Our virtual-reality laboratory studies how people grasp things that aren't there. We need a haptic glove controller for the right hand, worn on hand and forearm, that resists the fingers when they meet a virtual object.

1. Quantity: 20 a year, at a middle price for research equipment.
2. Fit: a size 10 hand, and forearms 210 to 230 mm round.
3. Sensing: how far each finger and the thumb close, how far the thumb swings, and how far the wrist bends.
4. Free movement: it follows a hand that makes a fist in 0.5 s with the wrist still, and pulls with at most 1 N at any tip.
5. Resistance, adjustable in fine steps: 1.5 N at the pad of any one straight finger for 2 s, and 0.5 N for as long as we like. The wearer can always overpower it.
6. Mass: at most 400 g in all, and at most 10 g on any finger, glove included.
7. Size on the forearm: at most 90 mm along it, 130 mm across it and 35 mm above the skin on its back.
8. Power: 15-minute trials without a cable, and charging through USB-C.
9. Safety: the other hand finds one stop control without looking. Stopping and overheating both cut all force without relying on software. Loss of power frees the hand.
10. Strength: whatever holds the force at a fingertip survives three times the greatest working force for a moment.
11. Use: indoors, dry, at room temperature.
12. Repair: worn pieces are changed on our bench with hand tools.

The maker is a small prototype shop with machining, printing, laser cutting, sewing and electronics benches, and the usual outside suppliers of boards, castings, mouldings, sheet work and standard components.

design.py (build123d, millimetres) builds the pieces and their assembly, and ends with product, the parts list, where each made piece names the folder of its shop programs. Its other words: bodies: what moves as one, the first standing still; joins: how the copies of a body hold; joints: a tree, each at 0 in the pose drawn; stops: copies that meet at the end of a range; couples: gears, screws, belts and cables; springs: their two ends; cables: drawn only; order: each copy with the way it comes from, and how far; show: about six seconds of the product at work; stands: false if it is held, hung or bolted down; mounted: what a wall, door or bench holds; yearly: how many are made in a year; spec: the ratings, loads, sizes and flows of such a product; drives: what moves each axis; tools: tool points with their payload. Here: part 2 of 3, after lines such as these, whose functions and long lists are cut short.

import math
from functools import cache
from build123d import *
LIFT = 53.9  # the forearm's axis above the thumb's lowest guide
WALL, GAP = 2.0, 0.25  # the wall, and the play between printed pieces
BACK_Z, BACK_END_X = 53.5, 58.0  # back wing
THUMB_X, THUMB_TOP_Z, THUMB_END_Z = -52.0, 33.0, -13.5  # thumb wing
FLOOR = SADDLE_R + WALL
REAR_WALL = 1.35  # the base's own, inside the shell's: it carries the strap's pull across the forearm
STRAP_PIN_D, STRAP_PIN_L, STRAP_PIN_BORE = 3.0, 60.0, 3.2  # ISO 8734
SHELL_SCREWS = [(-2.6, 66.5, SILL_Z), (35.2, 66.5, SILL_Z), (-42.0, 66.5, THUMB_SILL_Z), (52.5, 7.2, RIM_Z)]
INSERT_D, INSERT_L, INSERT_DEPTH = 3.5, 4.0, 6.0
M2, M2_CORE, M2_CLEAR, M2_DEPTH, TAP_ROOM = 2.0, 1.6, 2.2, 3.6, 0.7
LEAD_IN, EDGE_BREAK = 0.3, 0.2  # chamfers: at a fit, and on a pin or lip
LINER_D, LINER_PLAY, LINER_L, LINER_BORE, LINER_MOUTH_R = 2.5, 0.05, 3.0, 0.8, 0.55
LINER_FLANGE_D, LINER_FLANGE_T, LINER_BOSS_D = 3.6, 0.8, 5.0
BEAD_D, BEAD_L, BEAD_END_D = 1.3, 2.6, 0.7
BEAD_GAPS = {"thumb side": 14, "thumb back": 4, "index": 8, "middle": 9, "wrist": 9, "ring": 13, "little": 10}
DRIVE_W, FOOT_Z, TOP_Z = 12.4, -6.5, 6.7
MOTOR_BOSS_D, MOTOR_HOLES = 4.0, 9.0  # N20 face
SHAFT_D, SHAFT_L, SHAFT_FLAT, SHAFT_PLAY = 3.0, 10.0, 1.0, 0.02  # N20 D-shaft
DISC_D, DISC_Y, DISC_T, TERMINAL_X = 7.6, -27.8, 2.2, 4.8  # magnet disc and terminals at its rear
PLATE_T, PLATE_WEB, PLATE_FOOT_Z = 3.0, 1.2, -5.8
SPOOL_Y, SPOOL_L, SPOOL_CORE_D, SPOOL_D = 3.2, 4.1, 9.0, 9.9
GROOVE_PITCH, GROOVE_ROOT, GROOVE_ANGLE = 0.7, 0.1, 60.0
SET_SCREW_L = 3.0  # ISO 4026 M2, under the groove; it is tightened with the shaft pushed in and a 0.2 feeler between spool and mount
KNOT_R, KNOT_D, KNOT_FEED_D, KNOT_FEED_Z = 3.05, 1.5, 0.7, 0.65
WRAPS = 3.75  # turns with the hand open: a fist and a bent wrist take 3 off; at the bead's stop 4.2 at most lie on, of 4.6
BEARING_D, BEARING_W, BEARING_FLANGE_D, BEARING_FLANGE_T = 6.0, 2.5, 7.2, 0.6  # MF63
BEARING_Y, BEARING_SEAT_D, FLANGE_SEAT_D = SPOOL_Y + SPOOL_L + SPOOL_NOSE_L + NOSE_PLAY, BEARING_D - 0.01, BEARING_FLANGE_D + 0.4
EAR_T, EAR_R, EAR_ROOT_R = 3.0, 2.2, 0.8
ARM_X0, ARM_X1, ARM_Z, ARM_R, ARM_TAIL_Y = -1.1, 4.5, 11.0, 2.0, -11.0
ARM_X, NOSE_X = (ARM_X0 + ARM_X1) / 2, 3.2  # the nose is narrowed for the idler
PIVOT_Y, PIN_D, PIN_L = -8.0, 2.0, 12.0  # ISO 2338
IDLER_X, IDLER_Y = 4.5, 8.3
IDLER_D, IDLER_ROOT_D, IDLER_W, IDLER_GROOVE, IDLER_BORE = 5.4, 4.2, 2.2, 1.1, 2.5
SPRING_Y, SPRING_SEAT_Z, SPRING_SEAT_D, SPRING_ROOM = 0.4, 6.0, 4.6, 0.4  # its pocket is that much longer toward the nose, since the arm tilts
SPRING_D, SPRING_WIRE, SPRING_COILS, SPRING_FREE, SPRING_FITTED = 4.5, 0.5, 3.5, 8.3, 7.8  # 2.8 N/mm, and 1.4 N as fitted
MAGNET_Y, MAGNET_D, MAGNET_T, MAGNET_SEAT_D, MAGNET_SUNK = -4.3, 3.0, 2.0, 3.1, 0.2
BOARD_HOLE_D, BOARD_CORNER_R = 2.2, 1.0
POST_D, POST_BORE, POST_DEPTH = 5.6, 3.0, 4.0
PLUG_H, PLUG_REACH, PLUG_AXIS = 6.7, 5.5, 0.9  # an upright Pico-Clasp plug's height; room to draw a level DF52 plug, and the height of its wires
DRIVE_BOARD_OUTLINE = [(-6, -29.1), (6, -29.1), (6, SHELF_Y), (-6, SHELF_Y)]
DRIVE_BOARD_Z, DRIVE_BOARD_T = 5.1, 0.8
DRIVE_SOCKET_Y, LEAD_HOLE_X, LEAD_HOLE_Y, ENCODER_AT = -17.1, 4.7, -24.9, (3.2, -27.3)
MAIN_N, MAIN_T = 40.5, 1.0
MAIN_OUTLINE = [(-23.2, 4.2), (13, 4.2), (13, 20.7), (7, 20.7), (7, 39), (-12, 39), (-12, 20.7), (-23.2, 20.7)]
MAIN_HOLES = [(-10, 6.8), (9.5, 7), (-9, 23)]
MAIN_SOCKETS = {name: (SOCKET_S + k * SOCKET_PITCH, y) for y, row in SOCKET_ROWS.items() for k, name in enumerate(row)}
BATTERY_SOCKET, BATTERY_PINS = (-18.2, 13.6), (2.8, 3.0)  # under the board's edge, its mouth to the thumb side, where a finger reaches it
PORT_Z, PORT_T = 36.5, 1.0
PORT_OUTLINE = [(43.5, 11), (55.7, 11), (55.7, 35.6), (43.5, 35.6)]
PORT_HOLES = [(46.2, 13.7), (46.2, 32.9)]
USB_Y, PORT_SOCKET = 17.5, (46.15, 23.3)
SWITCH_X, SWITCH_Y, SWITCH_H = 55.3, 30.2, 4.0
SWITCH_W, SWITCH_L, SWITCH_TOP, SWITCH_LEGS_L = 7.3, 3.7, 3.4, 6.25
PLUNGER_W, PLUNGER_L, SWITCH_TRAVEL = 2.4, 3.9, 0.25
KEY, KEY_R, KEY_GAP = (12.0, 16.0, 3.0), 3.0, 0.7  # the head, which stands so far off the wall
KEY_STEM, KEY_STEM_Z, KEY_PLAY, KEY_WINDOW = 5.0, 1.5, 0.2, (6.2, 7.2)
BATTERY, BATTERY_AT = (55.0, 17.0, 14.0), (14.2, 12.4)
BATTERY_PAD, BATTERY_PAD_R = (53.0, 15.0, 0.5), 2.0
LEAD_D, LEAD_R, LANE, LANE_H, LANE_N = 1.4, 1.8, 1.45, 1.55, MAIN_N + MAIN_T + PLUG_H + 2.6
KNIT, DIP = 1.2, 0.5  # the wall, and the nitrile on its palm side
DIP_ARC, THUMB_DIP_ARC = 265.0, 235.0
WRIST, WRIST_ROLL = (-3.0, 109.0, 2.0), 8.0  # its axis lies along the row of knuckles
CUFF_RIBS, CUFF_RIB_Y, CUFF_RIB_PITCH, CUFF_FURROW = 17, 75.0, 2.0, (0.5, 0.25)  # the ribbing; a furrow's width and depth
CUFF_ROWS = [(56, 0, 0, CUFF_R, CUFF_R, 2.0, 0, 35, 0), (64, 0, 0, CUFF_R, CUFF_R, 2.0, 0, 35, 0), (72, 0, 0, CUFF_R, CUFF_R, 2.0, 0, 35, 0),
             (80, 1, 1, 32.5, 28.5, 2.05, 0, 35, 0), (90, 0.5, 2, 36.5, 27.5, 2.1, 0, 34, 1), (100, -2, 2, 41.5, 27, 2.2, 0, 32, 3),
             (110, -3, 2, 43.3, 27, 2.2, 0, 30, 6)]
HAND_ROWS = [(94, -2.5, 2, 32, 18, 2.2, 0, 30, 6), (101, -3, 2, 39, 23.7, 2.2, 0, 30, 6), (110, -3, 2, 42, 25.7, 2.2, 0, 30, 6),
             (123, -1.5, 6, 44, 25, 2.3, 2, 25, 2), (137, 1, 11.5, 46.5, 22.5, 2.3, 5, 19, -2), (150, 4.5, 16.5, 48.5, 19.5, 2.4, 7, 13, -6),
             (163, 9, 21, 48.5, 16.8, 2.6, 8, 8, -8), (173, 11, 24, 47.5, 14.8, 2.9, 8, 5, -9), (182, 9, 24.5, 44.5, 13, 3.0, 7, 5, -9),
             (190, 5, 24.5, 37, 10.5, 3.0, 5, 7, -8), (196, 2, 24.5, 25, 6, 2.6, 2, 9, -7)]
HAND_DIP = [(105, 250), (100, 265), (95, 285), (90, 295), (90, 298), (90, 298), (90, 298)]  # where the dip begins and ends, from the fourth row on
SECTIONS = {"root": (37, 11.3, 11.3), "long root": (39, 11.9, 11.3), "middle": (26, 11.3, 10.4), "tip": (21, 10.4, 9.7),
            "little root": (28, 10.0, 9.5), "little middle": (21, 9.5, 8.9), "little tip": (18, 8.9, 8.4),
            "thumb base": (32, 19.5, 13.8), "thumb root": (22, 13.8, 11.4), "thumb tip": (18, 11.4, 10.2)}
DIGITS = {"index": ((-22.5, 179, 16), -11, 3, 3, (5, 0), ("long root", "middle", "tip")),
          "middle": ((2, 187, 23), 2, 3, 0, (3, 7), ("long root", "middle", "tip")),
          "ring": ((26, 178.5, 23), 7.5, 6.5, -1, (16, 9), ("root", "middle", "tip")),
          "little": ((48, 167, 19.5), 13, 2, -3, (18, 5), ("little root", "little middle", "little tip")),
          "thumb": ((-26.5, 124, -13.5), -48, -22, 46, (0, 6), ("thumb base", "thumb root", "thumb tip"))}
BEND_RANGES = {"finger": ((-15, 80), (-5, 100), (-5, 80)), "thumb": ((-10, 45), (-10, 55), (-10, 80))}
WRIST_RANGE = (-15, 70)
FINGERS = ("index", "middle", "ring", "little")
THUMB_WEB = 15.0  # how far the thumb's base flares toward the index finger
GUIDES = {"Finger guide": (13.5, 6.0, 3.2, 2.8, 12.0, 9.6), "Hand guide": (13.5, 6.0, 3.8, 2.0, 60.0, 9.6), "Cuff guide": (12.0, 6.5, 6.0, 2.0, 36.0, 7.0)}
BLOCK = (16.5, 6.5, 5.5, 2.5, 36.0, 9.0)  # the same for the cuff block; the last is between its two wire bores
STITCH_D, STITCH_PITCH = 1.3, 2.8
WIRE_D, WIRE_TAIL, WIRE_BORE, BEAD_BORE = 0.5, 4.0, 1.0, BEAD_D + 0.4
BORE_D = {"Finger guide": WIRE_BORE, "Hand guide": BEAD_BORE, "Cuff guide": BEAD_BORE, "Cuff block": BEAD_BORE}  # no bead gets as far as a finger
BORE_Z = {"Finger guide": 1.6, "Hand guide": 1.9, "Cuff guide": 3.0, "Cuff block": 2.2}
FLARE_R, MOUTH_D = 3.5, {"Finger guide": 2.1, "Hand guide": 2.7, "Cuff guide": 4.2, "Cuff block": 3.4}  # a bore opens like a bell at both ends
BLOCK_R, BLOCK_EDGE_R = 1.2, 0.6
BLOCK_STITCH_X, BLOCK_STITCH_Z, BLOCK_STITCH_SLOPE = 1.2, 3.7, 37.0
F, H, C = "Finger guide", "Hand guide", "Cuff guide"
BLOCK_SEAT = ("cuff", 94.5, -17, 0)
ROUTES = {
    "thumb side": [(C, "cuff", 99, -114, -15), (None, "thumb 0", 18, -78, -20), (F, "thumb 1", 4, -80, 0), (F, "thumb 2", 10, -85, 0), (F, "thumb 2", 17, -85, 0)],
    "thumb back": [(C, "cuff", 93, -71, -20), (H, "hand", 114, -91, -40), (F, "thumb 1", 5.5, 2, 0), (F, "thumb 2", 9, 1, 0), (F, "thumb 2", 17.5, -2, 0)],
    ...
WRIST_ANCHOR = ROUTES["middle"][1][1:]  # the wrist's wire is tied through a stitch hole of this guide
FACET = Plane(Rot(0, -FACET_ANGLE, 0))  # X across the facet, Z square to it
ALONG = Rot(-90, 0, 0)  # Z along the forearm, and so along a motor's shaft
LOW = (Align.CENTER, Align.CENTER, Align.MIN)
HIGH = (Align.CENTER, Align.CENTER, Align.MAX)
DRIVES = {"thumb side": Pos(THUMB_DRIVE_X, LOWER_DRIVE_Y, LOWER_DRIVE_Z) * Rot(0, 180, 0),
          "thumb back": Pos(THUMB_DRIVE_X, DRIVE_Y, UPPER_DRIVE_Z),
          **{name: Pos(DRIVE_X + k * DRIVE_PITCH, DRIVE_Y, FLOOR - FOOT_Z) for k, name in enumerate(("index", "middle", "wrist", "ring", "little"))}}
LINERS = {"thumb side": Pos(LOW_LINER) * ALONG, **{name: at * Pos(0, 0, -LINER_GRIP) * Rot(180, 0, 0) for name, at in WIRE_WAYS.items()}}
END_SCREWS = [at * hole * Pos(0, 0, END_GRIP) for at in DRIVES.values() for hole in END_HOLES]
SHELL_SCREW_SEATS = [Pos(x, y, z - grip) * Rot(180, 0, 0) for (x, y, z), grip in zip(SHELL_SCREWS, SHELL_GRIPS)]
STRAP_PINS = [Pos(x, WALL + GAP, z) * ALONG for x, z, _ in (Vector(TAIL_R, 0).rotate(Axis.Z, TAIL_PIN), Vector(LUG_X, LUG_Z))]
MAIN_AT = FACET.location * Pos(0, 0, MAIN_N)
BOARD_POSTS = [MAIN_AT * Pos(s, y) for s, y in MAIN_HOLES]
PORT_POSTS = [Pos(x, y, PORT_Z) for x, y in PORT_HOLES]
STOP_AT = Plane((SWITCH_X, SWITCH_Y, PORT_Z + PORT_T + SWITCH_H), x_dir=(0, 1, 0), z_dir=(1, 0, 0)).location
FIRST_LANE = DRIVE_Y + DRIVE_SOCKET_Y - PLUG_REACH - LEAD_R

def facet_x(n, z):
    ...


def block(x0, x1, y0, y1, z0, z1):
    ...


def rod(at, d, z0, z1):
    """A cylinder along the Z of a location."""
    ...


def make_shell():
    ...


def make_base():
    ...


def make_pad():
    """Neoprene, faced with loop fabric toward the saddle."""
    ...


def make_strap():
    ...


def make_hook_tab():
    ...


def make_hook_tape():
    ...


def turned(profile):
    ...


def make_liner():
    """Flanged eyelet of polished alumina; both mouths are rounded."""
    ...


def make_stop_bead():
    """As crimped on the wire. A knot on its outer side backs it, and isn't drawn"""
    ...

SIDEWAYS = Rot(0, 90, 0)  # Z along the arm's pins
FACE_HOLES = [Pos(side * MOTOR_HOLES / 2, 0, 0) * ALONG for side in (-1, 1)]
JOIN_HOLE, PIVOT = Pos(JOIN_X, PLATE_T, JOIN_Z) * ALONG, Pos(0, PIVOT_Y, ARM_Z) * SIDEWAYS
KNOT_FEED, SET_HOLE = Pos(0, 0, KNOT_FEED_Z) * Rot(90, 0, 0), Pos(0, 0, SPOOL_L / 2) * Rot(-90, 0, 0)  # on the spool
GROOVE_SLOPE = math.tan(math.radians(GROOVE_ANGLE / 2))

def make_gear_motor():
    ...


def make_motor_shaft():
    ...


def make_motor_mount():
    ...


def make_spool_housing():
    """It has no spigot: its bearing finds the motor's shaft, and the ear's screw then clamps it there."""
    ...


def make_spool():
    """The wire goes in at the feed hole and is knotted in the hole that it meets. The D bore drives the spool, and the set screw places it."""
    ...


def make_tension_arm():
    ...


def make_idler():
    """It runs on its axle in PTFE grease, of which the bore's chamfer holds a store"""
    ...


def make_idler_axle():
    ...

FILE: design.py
def make_arm_spring():
    with BuildPart() as part:
        with BuildSketch():
            Circle(SPRING_D / 2)
            Circle(SPRING_D / 2 - SPRING_WIRE, mode=Mode.SUBTRACT)
        extrude(amount=SPRING_FITTED)
    return part.part


# ======== Boards and battery

def circuit_board(outline, holes, thickness):
    with BuildPart() as part:
        with BuildSketch() as sketch:
            Polygon(*outline, align=None)
            fillet(sketch.vertices(), BOARD_CORNER_R)
            if holes:
                with Locations(*holes):
                    Circle(BOARD_HOLE_D / 2, mode=Mode.SUBTRACT)
        extrude(amount=thickness)
    return part.part


def make_drive_board():
    return circuit_board(DRIVE_BOARD_OUTLINE, [], DRIVE_BOARD_T)


def make_main_board():
    return circuit_board(MAIN_OUTLINE, MAIN_HOLES, MAIN_T)


def make_port_board():
    return circuit_board(PORT_OUTLINE, PORT_HOLES, PORT_T)


def make_stop_switch():
    with BuildPart() as part:
        add(block(-SWITCH_W / 2, SWITCH_W / 2, -SWITCH_H, SWITCH_TOP, -SWITCH_L, 0))
        for side in (-1, 1):
            with Locations((side * (SWITCH_W / 2 - 0.25), -SWITCH_H / 2, 0)):
                Box(0.5, SWITCH_H, SWITCH_LEGS_L, align=HIGH)
        Box(PLUNGER_W + 0.1, PLUNGER_W + 0.1, 1 + SWITCH_TRAVEL, align=HIGH, mode=Mode.SUBTRACT)
    return part.part


def make_stop_plunger():
    with BuildPart() as part:
        with Locations((0, 0, PLUNGER_L)):
            Box(PLUNGER_W, PLUNGER_W, PLUNGER_L + 1, align=HIGH)
    return part.part


def make_stop_key():
    """A broad head that a hand finds without looking."""
    width, height, thickness = KEY
    head = BACK_END_X + KEY_GAP - SWITCH_X
    with BuildPart() as part:
        with BuildSketch(Plane.XY.offset(head)):
            RectangleRounded(width, height, KEY_R)
        extrude(amount=thickness)
        chamfer(part.faces().sort_by(Axis.Z)[-1].edges(), 0.6)
        with BuildSketch(Plane.XY.offset(KEY_STEM_Z)):
            RectangleRounded(KEY_STEM, KEY_STEM, 0.8)
        extrude(amount=head - KEY_STEM_Z)
        Box(PLUNGER_W + KEY_PLAY, PLUNGER_W + KEY_PLAY, PLUNGER_L, align=LOW, mode=Mode.SUBTRACT)
        chamfer(part.faces().sort_by(Axis.Z)[0].inner_wires().edges(), EDGE_BREAK)
    return part.part


def make_battery():
    with BuildPart() as part:
        Box(*BATTERY, align=LOW)
        fillet(part.edges().filter_by(Axis.X), 2)
    return part.part


def make_battery_pad():
    with BuildPart() as part:
        with BuildSketch():
            RectangleRounded(*BATTERY_PAD[:2], BATTERY_PAD_R)
        extrude(amount=BATTERY_PAD[2])
    return part.part


# ======== Standard parts

def pan_screw(d, length, head_d, head_h):
    """ISO 7045"""
    with BuildPart() as part:
        Cylinder(head_d / 2, head_h, align=LOW)
        fillet(part.edges().sort_by(Axis.Z)[-1], head_h / 2)
        Cylinder(d / 2, length, align=HIGH)
        with Locations((0, 0, head_h)):
            for turn in (0, 90):
                Box(head_d / 2, d / 5, head_h * 0.6, rotation=(0, 0, turn), align=HIGH, mode=Mode.SUBTRACT)
    return part.part


def sunk_screw(d, length, key):
    """ISO 10642"""
    head = 1.12 * d
    with BuildPart() as part:
        add(turned([(0, 0), (head, 0), (d / 2, d / 2 - head), (d / 2, -length), (0, -length)]))
        with BuildSketch():
            RegularPolygon(key / 2, 6, major_radius=False)
        extrude(amount=-0.45 * d, mode=Mode.SUBTRACT)
    return part.part


def bush(outside, bore, z0, z1):
    return turned([(bore / 2, z0), (outside / 2, z0), (outside / 2, z1), (bore / 2, z1)])


def make_motor_screw():
    return pan_screw(1.6, 3, 3.2, 1.3)


def make_housing_screw():
    return pan_screw(2, 6, 4, 1.6)


def make_board_screw():
    return pan_screw(2, 4, 4, 1.6)


def make_set_screw():
    """ISO 4026"""
    with BuildPart() as part:
        Cylinder(M2 / 2, SET_SCREW_L, align=HIGH)
        chamfer(part.edges().sort_by(Axis.Z)[0], 0.25)
        with BuildSketch():
            RegularPolygon(0.45, 6, major_radius=False)
        extrude(amount=-1.2, mode=Mode.SUBTRACT)
    return part.part


def make_shell_screw():
    return sunk_screw(2.5, 20, 1.5)


def make_corner_screw():
    return sunk_screw(2.5, 10, 1.5)


def make_shell_insert():
    return bush(INSERT_D, 2.5, -INSERT_L, 0)


def make_board_insert():
    return bush(POST_BORE, M2, -3, 0)


def dowel(d, length):
    with BuildPart() as part:
        Cylinder(d / 2, length, align=LOW)
        chamfer(part.edges().filter_by(GeomType.CIRCLE), EDGE_BREAK)
    return part.part


def make_pivot_pin():
    return dowel(PIN_D, PIN_L)


def make_strap_pin():
    return dowel(STRAP_PIN_D, STRAP_PIN_L)


def make_magnet():
    with BuildPart() as part:
        Cylinder(MAGNET_D / 2, MAGNET_T, align=LOW)
        chamfer(part.edges().filter_by(GeomType.CIRCLE), 0.15)
    return part.part


def make_bearing_inner():
    return bush(4.0, SHAFT_D, 0, BEARING_W)


def make_bearing_outer():
    r, flange = BEARING_D / 2, BEARING_FLANGE_D / 2
    return turned([(2.04, 0.2), (2.6, 0.2), (2.6, 0), (flange, 0), (flange, BEARING_FLANGE_T), (r, BEARING_FLANGE_T), (r, BEARING_W),
                   (2.6, BEARING_W), (2.6, BEARING_W - 0.2), (2.04, BEARING_W - 0.2)])


# ======== Glove (bought): one knit piece

def hoop(row, grow=0.0, turns=range(0, 360, 15)):
    """Points round one section of the hand or cuff; turn 0 is the back, and 90 the little finger's side."""
    y, x, z, a, b, n, arch, roll, yaw = row
    frame = Plane(Pos(x, y, z) * Rot(0, 0, yaw) * Rot(0, -roll, 0))
    points = []
    for turn in turns:
        s, c = math.sin(math.radians(turn)), math.cos(math.radians(turn))
        r = (abs(s) ** n + abs(c) ** n) ** (-1 / n)
        points.append(frame.from_local_coords(((a + grow) * r * s, 0, (b + grow) * r * c - arch * (r * s) ** 2)))
    return points


def sleeve(rows, grow=0.0):
    """A smooth solid through the sections."""
    turns = range(180, 540, 15)
    return Solid.make_loft([Wire([Edge.make_spline(hoop(row, grow, turns), periodic=True, parameters=list(range(25)))]) for row in rows])


def palm_layer(rows, first, edges):
    """The dipped layer under a sleeve; edges gives the turns at which it begins and ends on each row from the first."""
    wires = []
    for row, (start, end) in zip(rows[first:], edges):
        turns = [start + (end - start) * k / 12 for k in range(13)]
        inner, outer = hoop(row, -3, turns), hoop(row, 4, turns)
        wires.append(Wire([Edge.make_spline(inner, parameters=list(range(13))), Edge.make_line(inner[-1], outer[-1]),
                           Edge.make_spline(outer[::-1], parameters=list(range(13))), Edge.make_line(outer[0], inner[0])]))
    return (Solid.make_loft(wires) & sleeve(rows, DIP)).cut(sleeve(rows, 0.02))


def bones(digit):
    """The frames of a digit's three sections: origin at the joint, Y along the bone, Z out of its back."""
    knuckle, yaw, pitch, roll, bends, kinds = DIGITS[digit]
    frames = [Pos(knuckle) * Rot(0, 0, -yaw) * Rot(pitch, 0, 0) * Rot(0, -roll, 0)]
    for bend, kind in zip(bends, kinds):
        frames.append(frames[-1] * Pos(0, SECTIONS[kind][0], 0) * Rot(-bend, 0, 0))
    return frames


@cache
def capsule(kind, grow=0.0):
    """A finger section as a solid: a cone that runs out into the ball of its far joint."""
    length, r0, r1 = SECTIONS[kind]
    with BuildPart() as part:
        with BuildSketch():
            with BuildLine():
                Polyline((0, length + r1 + grow), (0, 0), (r0 + grow, 0), (r1 + grow, length))
                RadiusArc((r1 + grow, length), (0, length + r1 + grow), -(r1 + grow))
            make_face()
        revolve(axis=Axis.Y)
    return part.part.solid().rotate(Axis.Y, 90)


def ball(radius):
    return Solid.make_sphere(radius, Plane((0, 0, 0), x_dir=(0, 0, -1), z_dir=(0, 1, 0)), -90, 90)


def passage(radius, tilt=-115):
    """The finger's way out of a joint's ball; it leans to the palm, so that the knuckle stays covered as it bends."""
    return Solid.make_cylinder(0.7 * radius, radius + 1).rotate(Axis.X, tilt)


def crease(bend=6):
    """Room for the fold on the palm side of a joint."""
    return Solid.make_box(60, 20, 60, Plane((-30, -19.7, -30))).rotate(Axis.X, bend)


def finger_knit(kind, closed=False):
    length, r0, r1 = SECTIONS[kind]
    with BuildPart() as part:
        add(capsule(kind))
        add(capsule(kind, -KNIT), mode=Mode.SUBTRACT)
        add(ball(r0 + 0.15), mode=Mode.SUBTRACT)
        if not closed:
            add(passage(r1).moved(Pos(0, length, 0)), mode=Mode.SUBTRACT)
    return part.part


def finger_dip(kind, closed=False):
    length, r0, r1 = SECTIONS[kind]
    arc = THUMB_DIP_ARC if kind.startswith("thumb") else DIP_ARC
    with BuildPart() as part:
        with BuildSketch(Plane.XY.rotated((0, 90 - arc / 2, 0))):
            Polygon((r0 + 0.02, 0), (r0 + DIP, 0), (r1 + DIP, length), (r1 + 0.02, length), align=None)
            if closed:
                with BuildLine():
                    CenterArc((0, length), r1 + DIP, 0, 85)
                    CenterArc((0, length), r1 + 0.02, 0, 85)
                    for turn in (0, 85):
                        PolarLine(Vector(0, length) + Vector(r1 + 0.02, 0).rotate(Axis.Z, turn), DIP - 0.02, turn)
                make_face()
        revolve(axis=Axis.Y, revolution_arc=arc)
        add(crease(), mode=Mode.SUBTRACT)
    return part.part


def thumb_rows():
    length, r0, r1 = SECTIONS["thumb base"]
    flares = (0, 0.55, 1, 1, 0.5, 0)
    rows = []
    for k, flare in enumerate(flares):
        r = r0 + (r1 - r0) * k / (len(flares) - 1)
        rows.append((length * k / (len(flares) - 1), THUMB_WEB * flare / 2, 0, r + THUMB_WEB * flare / 2, r, 2, 0, 0, 0))
    return rows


@cache
def skin(name):
    """The outside of a section of the glove, in the frame of the arm."""
    if name in ("cuff", "hand"):
        return sleeve(CUFF_ROWS if name == "cuff" else HAND_ROWS)
    digit, k = name.split()
    kind = DIGITS[digit][5][int(k)]
    return (sleeve(thumb_rows()) if kind == "thumb base" else capsule(kind)).moved(bones(digit)[int(k)])


def make_cuff():
    width, depth = CUFF_FURROW
    rows, (end, *_, yaw) = [(CUFF_ROWS[0][0] - 0.5, *CUFF_ROWS[0][1:]), *CUFF_ROWS[1:-1], (CUFF_ROWS[-1][0] + 0.5, *CUFF_ROWS[-1][1:])], CUFF_ROWS[-1]
    with BuildPart() as furrows:
        for k in range(CUFF_RIBS):
            y = CUFF_RIB_Y + k * CUFF_RIB_PITCH
            with Locations(Pos(0, y, 0) * Rot(0, 0, yaw * (y - CUFF_RIB_Y) / (end - CUFF_RIB_Y))):
                Box(120, width, 120)
        add(sleeve(rows, -depth), mode=Mode.SUBTRACT)
    with BuildPart() as part:
        add(skin("cuff"))
        add(furrows.part, mode=Mode.SUBTRACT)
        add(sleeve(rows, -KNIT), mode=Mode.SUBTRACT)
    return part.part


def make_hand_knit():
    room = sleeve([(HAND_ROWS[0][0] - 0.5, *HAND_ROWS[0][1:]), *HAND_ROWS[1:-1], (HAND_ROWS[-1][0] - KNIT, *HAND_ROWS[-1][1:])], -KNIT)
    with BuildPart() as part:
        add(skin("hand"))
        add(room, mode=Mode.SUBTRACT)
        for digit in FINGERS:
            kind, knuckle = DIGITS[digit][5][0], bones(digit)[0]
            radius = SECTIONS[kind][1]
            add(capsule(kind, 0.05).moved(knuckle), mode=Mode.SUBTRACT)
            cap = ball(radius + 0.1).cut(ball(radius - KNIT), passage(radius), passage(radius * 1.25, 90))
            add(cap.moved(knuckle))
        radius, base = SECTIONS["thumb base"][1], bones("thumb")[0]
        add(ball(radius).moved(base).cut(room))
        add([ball(radius - KNIT).moved(base), passage(radius, -90).moved(base)], mode=Mode.SUBTRACT)
    return part.part


def make_hand_dip():
    with BuildPart() as part:
        add(palm_layer(HAND_ROWS, 3, HAND_DIP))
        for digit in FINGERS:
            kind, knuckle = DIGITS[digit][5][0], bones(digit)[0]
            add(capsule(kind, DIP + 0.05).moved(knuckle), mode=Mode.SUBTRACT)
            add(ball(SECTIONS[kind][1] + 0.15).moved(knuckle), mode=Mode.SUBTRACT)
        add(ball(SECTIONS["thumb base"][1] + 0.05).moved(bones("thumb")[0]), mode=Mode.SUBTRACT)
        add(skin("thumb 0"), mode=Mode.SUBTRACT)
    return max(part.part.solids(), key=lambda s: s.volume)


def make_thumb_base_knit():
    length, r0, r1 = SECTIONS["thumb base"]
    rows = thumb_rows()
    with BuildPart() as part:
        add(sleeve(rows))
        add(ball(r1 - 0.1).moved(Pos(0, length, 0)))
        add(sleeve([(-0.5, *rows[0][1:]), *rows[1:]], -KNIT), mode=Mode.SUBTRACT)
        add([ball(r1 - 0.1 - KNIT - 0.2).moved(Pos(0, length, 0)), passage(r1).moved(Pos(0, length, 0)), ball(r0 + 0.15)], mode=Mode.SUBTRACT)
        add(skin("hand").moved(bones("thumb")[0].inverse()), mode=Mode.SUBTRACT)
    return max(part.part.solids(), key=lambda s: s.volume)


def make_thumb_base_dip():
    with BuildPart() as part:
        rows = thumb_rows()
        add(palm_layer(rows, 0, [(180 - THUMB_DIP_ARC / 2, 165 + THUMB_DIP_ARC / 2)] * len(rows)))
        add(sleeve(HAND_ROWS, DIP + 0.05).moved(bones("thumb")[0].inverse()), mode=Mode.SUBTRACT)
    return max(part.part.solids(), key=lambda s: s.volume)


def make_root_knit():
    return finger_knit("root")


def make_root_dip():
    return finger_dip("root")


def make_long_root_knit():
    return finger_knit("long root")


def make_long_root_dip():
    return finger_dip("long root")


def make_middle_knit():
    return finger_knit("middle")


def make_middle_dip():
    return finger_dip("middle")


def make_fingertip():
    return finger_knit("tip", closed=True)


def make_little_root_knit():
    return finger_knit("little root")


def make_little_root_dip():
    return finger_dip("little root")


def make_little_middle_knit():
    return finger_knit("little middle")


def make_little_middle_dip():
    return finger_dip("little middle")


def make_little_fingertip():
    return finger_knit("little tip", closed=True)


def make_thumb_root_knit():
    return finger_knit("thumb root")


def make_thumb_root_dip():
    return finger_dip("thumb root")


def make_thumb_tip_knit():
    return finger_knit("thumb tip", closed=True)


def make_thumb_tip_dip():
    return finger_dip("thumb tip", closed=True)


# ======== Wire guides

def arch(width, crown, end, under):
    """A guide's end view: the underside follows the knit, and touches it at the origin."""
    foot = math.sqrt(under ** 2 - (width / 2) ** 2) - under
    with BuildSketch() as sketch:
        with BuildLine():
            ThreePointArc((-width / 2, foot), (0, 0), (width / 2, foot))
            ThreePointArc((-width / 2, foot + end), (0, crown), (width / 2, foot + end))
            for side in (-1, 1):
                Line((side * width / 2, foot), (side * width / 2, foot + end))
        make_face()
        fillet(sketch.vertices().group_by(Axis.Y)[-1], 0.6)
    return sketch.sketch


def stitch_holes(kind):
    return [(side * GUIDES[kind][5] / 2, way * STITCH_PITCH / 2) for side in (-1, 1) for way in (-1, 1)]


def flare_length(kind):
    return math.sqrt(FLARE_R ** 2 - (FLARE_R - (MOUTH_D[kind] - BORE_D[kind]) / 2) ** 2)


def wire_bore(kind, length, x=0.0):
    """A short throat between two bells, so that the wire slides over a curve and meets no edge."""
    r, mouth, end = BORE_D[kind] / 2, MOUTH_D[kind] / 2, length / 2
    throat = end - flare_length(kind)
    with BuildPart() as part:
        with BuildSketch():
            with BuildLine():
                Polyline((mouth, end), (0, end), (0, -end), (mouth, -end))
                Line((r, -throat), (r, throat))
                for way in (-1, 1):
                    TangentArc((r, way * throat), (mouth, way * end), tangent=(0, way))
            make_face()
        revolve(axis=Axis.Y)
    return part.part.moved(Pos(x, 0, BORE_Z[kind]))


def guide(kind):
    width, length, crown, end, under, _ = GUIDES[kind]
    section = arch(width, crown, end, under)
    with BuildPart() as part:
        extrude(Plane.XZ * section, length / 2, both=True)
        add([rod(Pos(x, y), STITCH_D, -5, 10) for x, y in stitch_holes(kind)], mode=Mode.SUBTRACT)
        add(wire_bore(kind, length), mode=Mode.SUBTRACT)
    return part.part


def make_finger_guide():
    return guide("Finger guide")


def make_hand_guide():
    return guide("Hand guide")


def make_cuff_guide():
    return guide("Cuff guide")


def block_stitches():
    """The mouths of the cuff block's stitch holes, with Z out of them."""
    return [Pos(side * BLOCK_STITCH_X, BLOCK[1] / 2, BLOCK_STITCH_Z) * Rot(BLOCK_STITCH_SLOPE - 90, 0, 0) for side in (-1, 1)]


def make_cuff_block():
    width, length, crown, slope, under, apart = BLOCK
    foot = math.sqrt(under ** 2 - (width / 2) ** 2) - under
    with BuildPart() as part:
        with BuildSketch(Plane.XZ) as sketch:
            with BuildLine():
                ThreePointArc((-width / 2, foot), (0, 0), (width / 2, foot))
                Polyline((-width / 2, foot), (slope - width / 2, crown), (width / 2 - slope, crown), (width / 2, foot))
            make_face()
            fillet(sketch.vertices().group_by(Axis.Y)[-1], BLOCK_R)
        extrude(amount=length / 2, both=True)
        fillet([edge for face in part.faces().filter_by(Axis.Y) for edge in face.edges() if edge.center().Z > 1], BLOCK_EDGE_R)
        add([wire_bore("Cuff block", length, side * apart / 2) for side in (-1, 1)], mode=Mode.SUBTRACT)
        add([rod(at, STITCH_D, -10, 1) for at in block_stitches()], mode=Mode.SUBTRACT)
    return part.part


def on_dip(section, turn):
    return section.startswith("thumb") and abs(turn) > 180 - THUMB_DIP_ARC / 2


@cache
def seat(section, along, turn, skew):
    """Where a guide lies on a section of the glove: so far along it, so far round it from the back, and turned on the knit."""
    frame = Location() if section in ("cuff", "hand") else bones(section.split()[0])[int(section[-1])]
    ray = Plane(frame * Pos(0, along, 0) * Rot(0, turn, 0))
    point, normal = max(skin(section).find_intersection_points(Axis(ray.origin, ray.z_dir)), key=lambda hit: (hit[0] - ray.origin).dot(ray.z_dir))
    normal *= math.copysign(1, normal.dot(ray.z_dir))
    return Plane(point + normal * DIP * on_dip(section, turn), x_dir=ray.y_dir.cross(normal), z_dir=normal).location * Rot(0, 0, -skew)


def mouths(name):
    """Where a wire enters and leaves each guide of its route: the section of the glove, and the place."""
    eyes = [(kind or F, place, 0, GUIDES[kind or F][1]) for kind, *place in ROUTES[name]]
    if name in ("index", "middle"):
        eyes.insert(0, ("Cuff block", BLOCK_SEAT, BLOCK[5] / 2 * (1 if name == "middle" else -1), BLOCK[1]))
    return [(place[0], seat(*place) * Pos(x, side * (length / 2 - flare_length(kind) / 4), BORE_Z[kind])) for kind, place, x, length in eyes for side in (-1, 1)]


def bead_place(name):
    """On the wire's free run from its liner to its first guide."""
    start = (LINERS[name] * Pos(0, 0, LINER_FLANGE_T - LINER_MOUTH_R)).position
    return Plane(start, z_dir=mouths(name)[0][1].position - start).offset(BEAD_GAPS[name]).location


# ======== Assembly

UP = Pos(0, 0, LIFT)
SEWN = {kind: [row[1:] for route in ROUTES.values() for row in route if row[0] == kind] for kind in GUIDES}
INDEX, MIDDLE, RING, LITTLE, THUMB = ([UP * frame for frame in bones(digit)] for digit in DIGITS)
UNITS = [UP * at for at in DRIVES.values()]
HOUSING_SCREWS = [at * JOIN_HOLE * Pos(0, 0, EAR_T) for at in UNITS] + [UP * at for at in END_SCREWS]

if __name__ == "__main__":
    root_knit, root_dip, middle_knit, middle_dip, fingertip = make_long_root_knit(), make_long_root_dip(), make_middle_knit(), make_middle_dip(), make_fingertip()
    finger_guide, hand_guide, cuff_guide = make_finger_guide(), make_hand_guide(), make_cuff_guide()
    liner, motor, shaft, mount, housing, spool = make_liner(), make_gear_motor(), make_motor_shaft(), make_motor_mount(), make_spool_housing(), make_spool()
    arm, idler, axle, spring, drive_board = make_tension_arm(), make_idler(), make_idler_axle(), make_arm_spring(), make_drive_board()

    motor_screw, housing_screw, board_screw, strap_pin = make_motor_screw(), make_housing_screw(), make_board_screw(), make_strap_pin()
    shell_screw, shell_insert, board_insert = make_shell_screw(), make_shell_insert(), make_board_insert()
    pin, magnet, inner_ring, outer_ring = make_pivot_pin(), make_magnet(), make_bearing_inner(), make_bearing_outer()
    set_screw, stop_bead = make_set_screw(), make_stop_bead()
    assembly = Compound(children=[
        UP * make_base(),  # Base-1
        UP * make_shell(),  # Shell-1
        UP * make_pad(),  # Pad-1
        UP * make_hook_tape(),  # Hook tape-1
        UP * make_strap(),  # Strap-1
        UP * make_hook_tab(),  # Hook tab-1
        *[UP * at * strap_pin for at in STRAP_PINS],  # Strap pin
        *[UP * at * liner for at in LINERS.values()],  # Liner
        *[UP * bead_place(name) * stop_bead for name in DRIVES],  # Stop bead
        *[UP * Pos(at) * Rot(180, 0, 0) * shell_insert for at in SHELL_SCREWS],  # Shell insert
        *[UP * at * shell_screw for at in SHELL_SCREW_SEATS[:-1]],  # Shell screw
        UP * SHELL_SCREW_SEATS[-1] * make_corner_screw(),  # Corner screw-1
        *[at * mount for at in UNITS],  # Motor mount
        *[at * motor for at in UNITS],  # Gear motor
        *[at * shaft for at in UNITS],  # Motor shaft
        *[at * Pos(side * MOTOR_HOLES / 2, PLATE_WEB, 0) * ALONG * motor_screw for at in UNITS for side in (-1, 1)],  # Motor screw
        *[at * Pos(0, SPOOL_Y, 0) * ALONG * spool for at in UNITS],  # Spool
        *[at * Pos(0, SPOOL_Y, 0) * ALONG * SET_HOLE * Pos(0, 0, SHAFT_FLAT + SET_SCREW_L) * set_screw for at in UNITS],  # Set screw
        *[at * housing for at in UNITS],  # Spool housing
        *[at * Pos(0, BEARING_Y, 0) * ALONG * inner_ring for at in UNITS],  # Bearing inner ring
        *[at * Pos(0, BEARING_Y, 0) * ALONG * outer_ring for at in UNITS],  # Bearing outer ring
        *[at * housing_screw for at in HOUSING_SCREWS],  # Housing screw
        *[at * arm for at in UNITS],  # Tension arm
        *[at * PIVOT * Pos(0, 0, -DRIVE_W / 2) * pin for at in UNITS],  # Pivot pin
        *[at * Pos(IDLER_X, IDLER_Y, ARM_Z) * SIDEWAYS * idler for at in UNITS],  # Idler
        *[at * Pos(NOSE_X, IDLER_Y, ARM_Z) * SIDEWAYS * axle for at in UNITS],  # Idler axle
        *[at * Pos(ARM_X, SPRING_Y, SPRING_SEAT_Z) * spring for at in UNITS],  # Arm spring
        *[at * Pos(ARM_X, MAGNET_Y, ARM_Z - ARM_R + MAGNET_SUNK) * magnet for at in UNITS],  # Magnet
        *[at * Pos(0, 0, DRIVE_BOARD_Z) * drive_board for at in UNITS],  # Drive board
        UP * MAIN_AT * make_main_board(),  # Main board-1
        UP * Pos(0, 0, PORT_Z) * make_port_board(),  # Port board-1
        UP * STOP_AT * make_stop_switch(),  # Stop switch-1
        UP * STOP_AT * make_stop_plunger(),  # Stop plunger-1
        UP * STOP_AT * make_stop_key(),  # Stop key-1
        *[UP * at * board_insert for at in BOARD_POSTS + PORT_POSTS],  # Board insert
        *[UP * at * Pos(0, 0, MAIN_T) * board_screw for at in BOARD_POSTS + PORT_POSTS],  # Board screw
        UP * Pos(*BATTERY_AT, FLOOR + BATTERY_PAD[2]) * make_battery(),  # Battery-1
        UP * Pos(*BATTERY_AT, FLOOR) * make_battery_pad(),  # Battery pad-1
        UP * make_cuff(),  # Cuff-1
        UP * make_hand_knit(),  # Hand knit-1
        UP * make_hand_dip(),  # Hand dip-1
        *[finger[0] * root_knit for finger in (INDEX, MIDDLE)],  # Long root knit
        *[finger[0] * root_dip for finger in (INDEX, MIDDLE)],  # Long root dip
        RING[0] * make_root_knit(),  # Root knit-1
        RING[0] * make_root_dip(),  # Root dip-1
        *[finger[1] * middle_knit for finger in (INDEX, MIDDLE, RING)],  # Middle knit
        *[finger[1] * middle_dip for finger in (INDEX, MIDDLE, RING)],  # Middle dip
        *[finger[2] * fingertip for finger in (INDEX, MIDDLE, RING)],  # Fingertip
        LITTLE[0] * make_little_root_knit(),  # Little root knit-1
        LITTLE[0] * make_little_root_dip(),  # Little root dip-1
        LITTLE[1] * make_little_middle_knit(),  # Little middle knit-1
        LITTLE[1] * make_little_middle_dip(),  # Little middle dip-1
        LITTLE[2] * make_little_fingertip(),  # Little fingertip-1
        THUMB[0] * make_thumb_base_knit(),  # Thumb base knit-1
        THUMB[0] * make_thumb_base_dip(),  # Thumb base dip-1
        THUMB[1] * make_thumb_root_knit(),  # Thumb root knit-1
        THUMB[1] * make_thumb_root_dip(),  # Thumb root dip-1
        THUMB[2] * make_thumb_tip_knit(),  # Thumb tip knit-1
        THUMB[2] * make_thumb_tip_dip(),  # Thumb tip dip-1
        *[UP * seat(*place) * finger_guide for place in SEWN[F]],  # Finger guide
        *[UP * seat(*place) * hand_guide for place in SEWN[H]],  # Hand guide
        *[UP * seat(*place) * cuff_guide for place in SEWN[C]],  # Cuff guide
        UP * seat(*BLOCK_SEAT) * make_cuff_block(),  # Cuff block-1
    ])

# ======== Product

GREEN, GREY_KNIT, BLUE_KNIT, NITRILE = "#12864f plastic", "#a6a9bb fabric", "#86a3d2 fabric", "#55535a rubber"
GLOVE = "knit work glove, size 10, right hand, nitrile-dipped palm"
MOTOR = "N20 gear motor 6 V 63:1, carbon brushes, 520 rpm, 1.5 A stall, with magnet disc"
BEARING = "flanged ball bearing MF63 3x6x2.5"
SWITCH = "tactile push switch B3F-3150, angled, with square plunger, 24 V 50 mA"


def made(name, material, finish):
    return {"folder": name.lower().replace(" ", "_"), "material": material, "finish": finish}


def knit(grams, finish=GREY_KNIT):
    return {"bought": GLOVE, "material": "fabric", "finish": finish, "grams": grams}


def dip(grams):
    return {"bought": GLOVE, "material": "rubber NBR", "finish": NITRILE, "grams": grams}


def tapped(d, pitch, at, z0, z1):
    return {"male": False, "d": d, "pitch": pitch, "from": list((at * Pos(0, 0, z0)).position), "to": list((at * Pos(0, 0, z1)).position)}


PIECES = {name: made(name, material, finish) for name, material, finish in [
    ("Shell", "PETG", GREEN), ("Base", "PETG", GREEN), (F, "PETG", GREEN), (H, "PETG", GREEN), (C, "PETG", GREEN), ("Cuff block", "PETG", GREEN),
    ("Stop key", "PETG", "red plastic"),
    ("Pad", "rubber CR", "black rubber"), ("Battery pad", "foam", "black foam"), ("Strap", "fabric", "black fabric"),
    ("Hook tab", "fabric", "black fabric"), ("Hook tape", "fabric", "black fabric"),
    ("Motor mount", "aluminium 6061-T6", "aluminium"), ("Spool housing", "aluminium 6061-T6", "aluminium"), ("Tension arm", "aluminium 6061-T6", "aluminium"),
    ("Spool", "aluminium 6061-T6", "aluminium"), ("Idler", "brass C360", "brass"), ("Idler axle", "stainless steel 303", "stainless steel"),
    ("Arm spring", "spring steel", "steel"), ("Drive board", "FR4", "green plastic"), ("Main board", "FR4", "green plastic"), ("Port board", "FR4", "green plastic")]}
PIECES |= {
    "Gear motor": {"bought": MOTOR, "material": "steel", "finish": "zinc steel", "grams": 9.4,
                   "threads": [tapped(1.6, 0.35, at, 0, -2.6) for at in FACE_HOLES]},
    "Motor shaft": {"bought": MOTOR, "material": "steel", "finish": "steel", "grams": 0.7},
    "Bearing inner ring": {"bought": BEARING, "material": "steel", "finish": "steel", "grams": 0.1},
    "Bearing outer ring": {"bought": BEARING, "material": "steel", "finish": "steel", "grams": 0.25},
    "Battery": {"bought": "lithium polymer battery pack 2S 7.4 V 550 mAh 15C with protection board, balancer and thermistor", "finish": "#3558a8 plastic", "grams": 31},
    "Liner": {"bought": "flanged ceramic eyelet for thread, 99% alumina, polished, 2.5 x 3.8, bore 0.8", "material": "ceramic", "finish": "#e8b8c0 plastic", "grams": 0.07},
    "Stop bead": {"bought": "oval crimp bead for 0.5 line, brass, 1.3 x 2.6", "material": "brass", "finish": "brass", "grams": 0.02},
    "Stop switch": {"bought": SWITCH, "material": "PBT-GF30", "finish": "black plastic", "grams": 0.5},
    "Stop plunger": {"bought": SWITCH, "material": "PBT-GF30", "finish": "white plastic", "grams": 0.05},
    "Strap pin": {"bought": "dowel pin ISO 8734 3x60, hardened stainless steel", "material": "stainless steel", "finish": "stainless steel", "grams": 3.3},
    "Motor screw": {"bought": "ISO7045 M1.6x3"}, "Housing screw": {"bought": "ISO7045 M2x6"}, "Board screw": {"bought": "ISO7045 M2x4"},
    "Shell screw": {"bought": "ISO10642 M2.5x20"}, "Corner screw": {"bought": "ISO10642 M2.5x10"}, "Set screw": {"bought": "ISO4026 M2x3"},
    "Shell insert": {"bought": "INSERT M2.5x4"}, "Board insert": {"bought": "INSERT M2x3"}, "Pivot pin": {"bought": "ISO2338 2x12"}, "Magnet": {"bought": "MAGNET 3x2"},
    "Cuff": knit(4, BLUE_KNIT), "Hand knit": knit(7), "Hand dip": dip(3), "Root knit": knit(0.8), "Root dip": dip(0.7), "Long root knit": knit(0.9), "Long root dip": dip(0.8),
    "Middle knit": knit(0.5), "Middle dip": dip(0.5), "Fingertip": dip(0.9), "Little root knit": knit(0.5), "Little root dip": dip(0.5),
    "Little middle knit": knit(0.4), "Little middle dip": dip(0.3), "Little fingertip": dip(0.6), "Thumb base knit": knit(1), "Thumb base dip": dip(0.8),
    "Thumb root knit": knit(0.5), "Thumb root dip": dip(0.5), "Thumb tip knit": knit(0.4), "Thumb tip dip": dip(0.5)}


def spot(at, x=0.0, y=0.0, z=0.0):
    """A point of a frame, in the product."""
    return [round(v, 3) for v in Plane(UP * at).from_local_coords((x, y, z))]


def way(at, x, y, z):
    """A direction of a frame, in the product."""
    return [round(v, 4) for v in (Plane(at).from_local_coords((x, y, z)) - at.position).normalized()]


def copies(name, first, count):
    return [f"{name}-{first + k}" for k in range(count)]


# ---- The glove's sections: the body that each is, and its copies, the knit first
GLOVE_SECTIONS = {
    "cuff": ("frame", ["Cuff-1"]), "hand": ("hand", ["Hand knit-1", "Hand dip-1"]),
    "index 0": ("index knuckle", ["Long root knit-1", "Long root dip-1"]), "index 1": ("index middle", ["Middle knit-1", "Middle dip-1"]), "index 2": ("index tip", ["Fingertip-1"]),
    "middle 0": ("middle knuckle", ["Long root knit-2", "Long root dip-2"]), "middle 1": ("middle middle", ["Middle knit-2", "Middle dip-2"]), "middle 2": ("middle tip", ["Fingertip-2"]),
    "ring 0": ("ring knuckle", ["Root knit-1", "Root dip-1"]), "ring 1": ("ring middle", ["Middle knit-3", "Middle dip-3"]), "ring 2": ("ring tip", ["Fingertip-3"]),
    "little 0": ("little knuckle", ["Little root knit-1", "Little root dip-1"]), "little 1": ("little middle", ["Little middle knit-1", "Little middle dip-1"]),
    "little 2": ("little tip", ["Little fingertip-1"]),
    "thumb 0": ("thumb swing", ["Thumb base knit-1", "Thumb base dip-1"]), "thumb 1": ("thumb knuckle", ["Thumb root knit-1", "Thumb root dip-1"]),
    "thumb 2": ("thumb tip", ["Thumb tip knit-1", "Thumb tip dip-1"])}
GUIDE_COPIES = [(f"{kind}-{k}", place) for kind, places in SEWN.items() for k, place in enumerate(places, 1)] + [("Cuff block-1", BLOCK_SEAT)]

bodies = {"frame": ["Base-1"], "stop key": ["Stop key-1", "Stop plunger-1"]}
joins = [["Hook tape-1", "Base-1", "glue"], ["Cuff-1", "Pad-1", "sew"], ["Battery pad-1", "Base-1", "glue"], ["Battery-1", "Battery pad-1", "glue"],
         ["Pad-1", "Hook tape-1", "linked"],  # hooks in loops: pad and glove peel off together, to be washed or to free the shell's screws
         *([pin, "Base-1", "glue"] for pin in copies("Strap pin", 1, 2)),
         ["Strap-1", "Strap pin-1", "tie"],  # sewn to itself round this pin with three bar tacks
         ["Hook tab-1", "Strap-1", "sew"],  # its hooks catch in the strap's outer face
         ["Stop switch-1", "Port board-1", "solder"], ["Stop key-1", "Stop plunger-1", "glue"],
         *([insert, "Shell-1", "press"] for insert in copies("Shell insert", 1, 4)),  # inserts are melted in with a hot tip
         *([insert, "Base-1", "press"] for insert in copies("Board insert", 1, 5))]
joints, couples, stops, springs, drives, cables = [], [], [], [], [], []
for body, parts in GLOVE_SECTIONS.values():
    bodies.setdefault(body, []).extend(parts)
for copy, (section, _, turn, _) in GUIDE_COPIES:
    body, parts = GLOVE_SECTIONS[section]
    bodies[body].append(copy)
    joins.append([copy, parts[-1] if on_dip(section, turn) else parts[0], "sew"])  # with bonded polyester thread, which isn't drawn

# ---- The wearer's joints. A wire is paid out by its lever about each joint that it crosses, times that joint's bend.
# The wire only pulls. The wearer shares a digit's bend among its joints at will, and spreads the fingers and turns the wrist sideways
# as far as the knit gives; here each joint is a hinge, and the outer ones take a fixed share of the first one's bend
# A bent wrist draws up to 40 mm more from a digit's spool. So a spool has no range of its own: the controller takes off
# the wrist's share, which the wrist's wire measures, and its limits are the joints'. A sideways turn of the wrist isn't sensed: 20 degrees
# read as up to 12 mm on a digit's wire, so the hand is kept in line with the forearm
SPOOL_R = SPOOL_CORE_D / 2 + WIRE_D / 2 / math.sin(math.radians(GROOVE_ANGLE / 2)) - GROOVE_ROOT / 2 / GROOVE_SLOPE
WRIST_AT = Pos(WRIST) * Rot(0, 0, CUFF_ROWS[-1][-1]) * Rot(0, -WRIST_ROLL, 0)
WRIST_EYE, WRIST_KNOT = seat(*ROUTES["wrist"][-1][1:]) * Pos(0, 0, BORE_Z[C]), seat(*WRIST_ANCHOR) * Pos(stitch_holes(H)[2])
WRIST_LEVER = (WRIST_KNOT.position - WRIST_EYE.position).normalized().cross(WRIST_EYE.position - WRIST_AT.position).dot(Plane(WRIST_AT).x_dir)
SWING, SWING_FULL = Plane(bones("thumb")[0]), BEND_RANGES["thumb"][0][1]
CUFF_END, THUMB_END = (SWING.to_local_coords(mouth.position) for _, mouth in mouths("thumb side")[1:3])  # that wire's free run past the swing's axis
SWING_LEVER = ((THUMB_END.rotate(Axis.Z, -SWING_FULL) - CUFF_END).length - (THUMB_END - CUFF_END).length) / math.radians(SWING_FULL)
joints.append({"name": "wrist", "type": "hinge", "on": "frame", "moves": "hand", "at": spot(WRIST_AT), "axis": way(WRIST_AT, -1, 0, 0), "range": list(WRIST_RANGE), "flexes": "Hand knit-1"})
pulled = {name: [] for name in DRIVES}  # each joint that a wire crosses, and its lever there
pulled["wrist"].append((joints[0], WRIST_LEVER))
for digit, (*_, bends, kinds) in DIGITS.items():
    parent = "hand"
    for k, (frame, kind, drawn, (least, full)) in enumerate(zip(bones(digit), kinds, (0, *bends), BEND_RANGES["thumb" if digit == "thumb" else "finger"])):
        body, parts = GLOVE_SECTIONS[f"{digit} {k}"]
        swing = body == "thumb swing"
        joints.append({"name": body, "type": "hinge", "on": parent, "moves": body, "at": spot(frame), "axis": way(frame, 0, 0, -1) if swing else way(frame, -1, 0, 0),
                       "range": [least - drawn, full - drawn], "flexes": parts[0]})
        pulled["thumb side" if swing else "thumb back" if digit == "thumb" else digit].append((joints[-1], SWING_LEVER if swing else SECTIONS[kind][1] + BORE_Z[F]))
        parent = body
FIRST_JOINTS = {name: crossed[0][0] for name, crossed in pulled.items()}

# ---- The seven drives. A motor gives 92 mNm at stall and 23 for good; its driver stops at 1.33 A, which is 80 mNm, or 14 N beyond idler and liner.
# That is 7 W in the winding, for 2 s: the drive board then eases to 23 mNm (4 N, 0.6 W), and lets go when its thermistor finds the can at 55 C.
# A wire runs at up to 330 mm/s: a fist made in 0.3 s gets 1 mm ahead of its motor, and the arm gives 4 mm.
# The main board shares 45 N among the wires, which strap, pad and the heel of the hand take up.
# The arm lifts off at 0.4 N (0.1 to 0.7 N over the spring's scatter) and reads to 1.4 N (the thumb side's, which wraps its idler less, to 3). The motor
# holds that reading in both directions while the hand is free; a contact's greater force is set by the motor's current.
# At every start the wires are drawn in with 1 N while the wearer opens the hand and makes a fist, which sets zero and limits; off the hand, the beads
# stop them. More than 1 N is only given against a closing finger. Screws in metal are set with thread locker
STALL_TORQUE, RATED_TORQUE, PEAK_TORQUE, SPOOL_SPEED, WIRE_SHARE = 0.092, 0.023, 0.08, 3850, 0.85  # N m; degrees a second at 7.4 V; what the idler leaves
ARM_SWING = round(math.degrees(math.asin((ARM_Z - ARM_R - TOP_Z) / (IDLER_Y - PIVOT_Y))), 1)
for n, (name, at) in enumerate(DRIVES.items(), 1):
    bodies[f"{name} spool"] = [f"{part}-{n}" for part in ("Spool", "Set screw", "Motor shaft", "Bearing inner ring")]
    bodies[f"{name} arm"] = [f"{part}-{n}" for part in ("Tension arm", "Idler axle", "Magnet")]
    bodies[f"{name} idler"] = [f"Idler-{n}"]
    joins += [[f"Liner-{n}", "Base-1", "glue"], [f"Magnet-{n}", f"Tension arm-{n}", "glue"],  # epoxy
              [f"Idler axle-{n}", f"Tension arm-{n}", "press"], [f"Bearing outer ring-{n}", f"Spool housing-{n}", "press"],
              [f"Pivot pin-{n}", f"Motor mount-{n}", "press"],  # by a punch on the pin alone, until it meets the anvil under the thick cheek
              [f"Drive board-{n}", f"Gear motor-{n}", "glue"]]  # insulating, heat-conducting adhesive, which also beds the thermistor
    joints += [{"name": f"{name} spool", "type": "hinge", "on": "frame", "moves": f"{name} spool", "at": spot(at, 0, SPOOL_Y), "axis": way(at, 0, -1, 0)},
               {"name": f"{name} arm", "type": "hinge", "on": "frame", "moves": f"{name} arm", "at": spot(at, ARM_X, PIVOT_Y, ARM_Z), "axis": way(at, -1, 0, 0), "range": [0, ARM_SWING]},
               {"name": f"{name} idler", "type": "hinge", "on": f"{name} arm", "moves": f"{name} idler", "at": spot(at, IDLER_X, IDLER_Y, ARM_Z), "axis": way(at, -1, 0, 0)}]
    stops += [{"joint": f"{name} arm", "at": 0, "between": [f"Tension arm-{n}", f"Motor mount-{n}"]},
              {"joint": f"{name} arm", "at": ARM_SWING, "between": [f"Tension arm-{n}", f"Spool housing-{n}"]}]
    springs.append({"copy": f"Arm spring-{n}", "from": ["frame", spot(at, ARM_X, SPRING_Y, SPRING_SEAT_Z)], "to": [f"{name} arm", spot(at, ARM_X, SPRING_Y, SPRING_SEAT_Z + SPRING_FITTED)]})
    (first, lever), *outer = pulled[name]
    full = first["range"][1]
    ratio = sum(joint["range"][1] * arm for joint, arm in pulled[name]) / SPOOL_R / full  # degrees of the spool to one of the first joint
    first["range"][0] = math.ceil(full * max(joint["range"][0] / joint["range"][1] for joint, _ in pulled[name]))  # where the first of them is bent back to its limit
    couples += [{"follows": joint["name"], "drive": first["name"], "ratio": joint["range"][1] / full, "cable": True} for joint, _ in outer]
    couples.append({"follows": f"{name} spool", "drive": first["name"], "ratio": ratio, "cable": True})
    rated, peak = (round(torque * WIRE_SHARE * lever / SPOOL_R, 3) for torque in (RATED_TORQUE, PEAK_TORQUE))
    drives.append({"joint": first["name"], "by": [f"Gear motor-{n}", f"Motor shaft-{n}"], "rated": rated, "peak": peak, "speed": round(SPOOL_SPEED / ratio), "brake": False}
                  | ({} if name == "wrist" else {"with": "wrist"}))
joints.append({"name": "stop key", "type": "slide", "on": "frame", "moves": "stop key", "at": spot(STOP_AT), "axis": way(STOP_AT, 0, 0, -1), "range": [0, SWITCH_TRAVEL]})
stops.append({"joint": "stop key", "at": SWITCH_TRAVEL, "between": ["Stop plunger-1", "Stop switch-1"]})


def bent(corners, radius):
    """The points of a cable that runs straight from corner to corner (body, place) and bends round each."""
    places = [Vector(place) for _, place in corners]
    ways = [(b - a).normalized() for a, b in zip(places, places[1:])]
    points = [(corners[0][0], places[0], ways[0])]
    for k, (u, v) in enumerate(zip(ways, ways[1:]), 1):
        room = min((places[k] - places[k + side]).length for side in (-1, 1))
        back = min(max(radius * math.tan(math.radians(u.get_angle(v)) / 2), 0.3), room / 2.01 if radius < LEAD_R else room - 0.01)
        points += [(corners[k][0], places[k] - u * back, u), (corners[k][0], places[k] + v * back, v)]
    return [[body, [round(v, 3) for v in place], [round(v, 4) for v in heading]] for body, place, heading in (*points, (corners[-1][0], places[-1], ways[-1]))]


def wire(name):
    """Braided polyethylene: wound on the spool, over the idler, out through the liner, through its stop bead and each guide, and tied to the last; the knots aren't drawn"""
    at, liner, r = DRIVES[name], LINERS[name], (IDLER_ROOT_D + WIRE_D) / 2
    points = []
    for k in range(round(8 * WRAPS) + 1):
        s, c = math.sin(k * math.pi / 4), math.cos(k * math.pi / 4)
        points.append([f"{name} spool", spot(at, -SPOOL_R * s, SPOOL_Y + KNOT_FEED_Z + k * GROOVE_PITCH / 8, SPOOL_R * c), way(at, -c, GROOVE_PITCH / (2 * math.pi * SPOOL_R), -s)])
    for turn in (0, 60, 118) if name == "thumb side" else (0, 70, 140):
        s, c = math.sin(math.radians(turn)), math.cos(math.radians(turn))
        points.append([f"{name} arm", spot(at, IDLER_X, IDLER_Y - r * c, ARM_Z + r * s), way(at, 0, s, c)])
    corners = [points[-1][:2], *(["frame", spot(liner, z=z)] for z in (LINER_MOUTH_R - LINER_L, LINER_FLANGE_T - LINER_MOUTH_R))]
    corners += [["frame", spot(bead_place(name), z=BEAD_L / 2)], *([GLOVE_SECTIONS[section][0], spot(mouth)] for section, mouth in mouths(name))]
    if name == "wrist":
        corners += [["hand", spot(WRIST_KNOT, 0, y, z)] for y, z in ((-5.5, 0.3), (-3, -0.65), (0, -0.8), (0, 3))]
    else:
        corners.append([corners[-1][0], spot(mouths(name)[-1][1], 0, WIRE_TAIL * (2 if name == "thumb side" else 1), 1)])
    return {"d": WIRE_D, "finish": "white plastic", "through": points + bent(corners, 3 * WIRE_D)[1:]}


def lead(d, finish, radius, *corners):
    """An electric cable by its corners, each given as a frame and a place in it."""
    return {"d": d, "finish": finish, "through": bent([("frame", spot(at, *place)) for at, place in corners], radius)}


def into_socket(name, *corners):
    """A lead's way under the facet, by corners across it and along the arm, and down into its plug on the main board."""
    s, y = MAIN_SOCKETS[name]
    return [*((FACET.location, (*corner, LANE_N)) for corner in (*corners, (s, y))), (MAIN_AT, (s, y, MAIN_T + 0.5))]


def bus_lead(name):
    """The back drives' leads run over their boards in two layers of lanes; none crosses the battery."""
    at, (s, y), top = DRIVES[name], MAIN_SOCKETS[name], DRIVE_BOARD_Z + DRIVE_BOARD_T
    plug, x, z = (at, (0, DRIVE_SOCKET_Y, top + PLUG_AXIS)), at.position.X, (at * Pos(0, 0, top + LANE_H)).position.Z
    if name == "thumb side":
        lane, side = WALL + GAP + REAR_WALL + 1.1, THUMB_X + WALL + 1.5
        run = [(ARM, (x, lane, z)), (ARM, (side, lane, z)), (ARM, (side, lane, 20)), *into_socket(name, (s - 1, lane + 3))]
    elif name == "thumb back":
        run = [(ARM, (x, FIRST_LANE, z)), *into_socket(name, (s, FIRST_LANE - 4))]
    elif name == "little":
        lane, back = FIRST_LANE - LANE, y - 2
        run = [(ARM, (x, lane, z)), (ARM, (x - 6, lane, UPPER_LANE_Z)), (ARM, (TURN_X - LANE, lane, UPPER_LANE_Z)), (ARM, (TURN_X - LANE, back, UPPER_LANE_Z)),
               *into_socket(name, (s + 5, back))]
    else:
        lane = FIRST_LANE - LANE * ("index", "middle", "wrist", "ring").index(name)
        run = [(ARM, (x, lane, z)), (ARM, (facet_x(LANE_N, z), lane, z)), *into_socket(name, *([(s + 3.8, lane), (s + 3.8, y)] if name == "ring" else [(s, lane)]))]
    return lead(LEAD_D, "#d8d8d0 plastic", LEAD_R, plug, *run)


def port_lead():
    (x, y), (s, row) = PORT_SOCKET, MAIN_SOCKETS["port"]
    back = row - 2 - LANE
    return lead(LEAD_D, "#d8d8d0 plastic", LEAD_R, (ARM, (x, y, PORT_Z + PORT_T + 0.5)), *((ARM, (*corner, UPPER_LANE_Z)) for corner in ((x, y), (TURN_X, y), (TURN_X, back))),
                *into_socket("port", (11, back), (s + 5, back)))


def battery_lead(side, finish):
    """Under the main board, and back into its plug in a loop that leaves room to pull it."""
    (s, y), r, plug = BATTERY_SOCKET, 3.6, MAIN_N - 1
    y += side * BATTERY_PINS[1]
    corners = ((11, MAIN_N - 2.9), (-7, MAIN_N - 2.9), (s + 1, plug - 2 * r), (s - 8.4, plug - 2 * r), (s - 8.4, plug), (s + BATTERY_PINS[0], plug))
    return lead(1.2, finish, r - 0.01, (ARM, (BATTERY_AT[0] - BATTERY[0] / 2, y, FLOOR + 3)), *((FACET.location, (across_facet, y, n)) for across_facet, n in corners))


# Electrics
#   VBAT 7.4 V, 8 A: battery -> 5-way locking plug (two 3.5 A contacts a pole, thermistor) -> 6.3 A fuse on the main board. It is plugged in last
#   VM   7.4 V, 6 A peak, which the drives share: VBAT through a transistor that a latch without a program turns on; off, it cuts every drive.
#        The stop key on the port board starts the glove when held for 2 s, and cuts VM at a tap
#   3V3  0.15 A: a regulator on each board, from VM; radio module and motion sensor on the main board, controller and sensors on a drive board
#   VBUS 5 V, 0.5 A: USB-C socket on the port board -> 4-way lead (supply pair, stop key's pair) -> 2-cell charger on the main board
#   Each drive: a 1.5 A fuse and five wires (GND, SDA, SCL, RUN, VM; 1.35 A at most, on 2 A contacts) from the main board to its drive board. That carries the H-bridge
#   (4 A, set to 1.33 A) for the motor, on two soldered leads, a two-channel Hall latch at the motor's magnet disc as encoder, a linear Hall sensor under the tension
#   arm's magnet, and a thermistor and a thermostat on the motor's can.
#   RUN is one line through all boards. A thermostat at 65 C, or any controller, pulls it low, and the latch then cuts VM until the key is held again.
#   No brakes. A drive lets its wire go when the bus is silent for 50 ms; its bus address is set when it is programmed.
ARM, POLES = Location(), ((1, "red plastic"), (-1, "black plastic"))
UPPER_LANE_Z, TURN_X = BACK_Z - WALL - 1.05, -16.0
cables += [wire(name) for name in DRIVES]
cables += [bus_lead(name) for name in DRIVES] + [port_lead()]
cables += [lead(0.6, finish, LEAD_R, (at, (side * TERMINAL_X, LEAD_HOLE_Y, 0.75)), (at, (side * LEAD_HOLE_X, LEAD_HOLE_Y, DRIVE_BOARD_Z)))
           for at in DRIVES.values() for side, finish in POLES]
cables += [battery_lead(side, finish) for side, finish in POLES]


def put(parts, at, heading, travel):
    return {"put": parts, "from": way(at, *heading), "travel": travel}

def drive_steps(n, at):
    """A drive is built and tried on the bench, and goes in as one. The idler's bore and chamfer are filled with PTFE grease before its axle is pressed in."""
    arm = [{"put": [f"Tension arm-{n}"]}, put([f"Magnet-{n}"], at, (0, 0, -1), 6), put([f"Idler-{n}"], at, (1, 0, 0), 6), put([f"Idler axle-{n}"], at, (1, 0, 0), 10)]
    housing = [{"put": [f"Spool housing-{n}"]}, put([f"Bearing outer ring-{n}", f"Bearing inner ring-{n}"], at, (0, -1, 0), 12)]
    return {"group": f"drive {n}", "steps": [
        {"put": [f"Motor mount-{n}"]}, put([f"Arm spring-{n}"], at, (0, 0, 1), 12), {"group": f"arm {n}", "steps": arm}, put([f"@arm {n}"], at, (0, 0, 1), 12),
        put([f"Pivot pin-{n}"], at, (1, 0, 0), 15), put([f"Gear motor-{n}", f"Motor shaft-{n}"], at, (0, -1, 0), 25), put(copies("Motor screw", 2 * n - 1, 2), at, (0, 1, 0), 15),
        put([f"Drive board-{n}"], at, (0, -1, 0), 32), put([f"Spool-{n}"], at, (0, 1, 0), 12), put([f"Set screw-{n}"], at, (0, 0, -1), 8),
        {"group": f"housing {n}", "steps": housing}, put([f"@housing {n}"], at, (0, 1, 0), 14), put([f"Housing screw-{n}"], at, (0, 1, 0), 16)]}


# Wires are led through their liners, and leads plugged in, before the shell goes on; the battery's last of all.
# The cuff is sewn to the loose pad on the bench, and the pad is then pressed onto the hook tape.
# A bead is threaded on before its wire goes through the guides, and crimped with the glove on a hand form at its limits
order = [{"put": ["Base-1"]}, put(copies("Board insert", 1, 3), MAIN_AT, (0, 0, 1), 15), put(copies("Board insert", 4, 2), ARM, (0, 0, 1), 15)]
order += [put([f"Liner-{n}"], at, (0, 0, 1), 12) for n, at in enumerate(LINERS.values(), 1)]
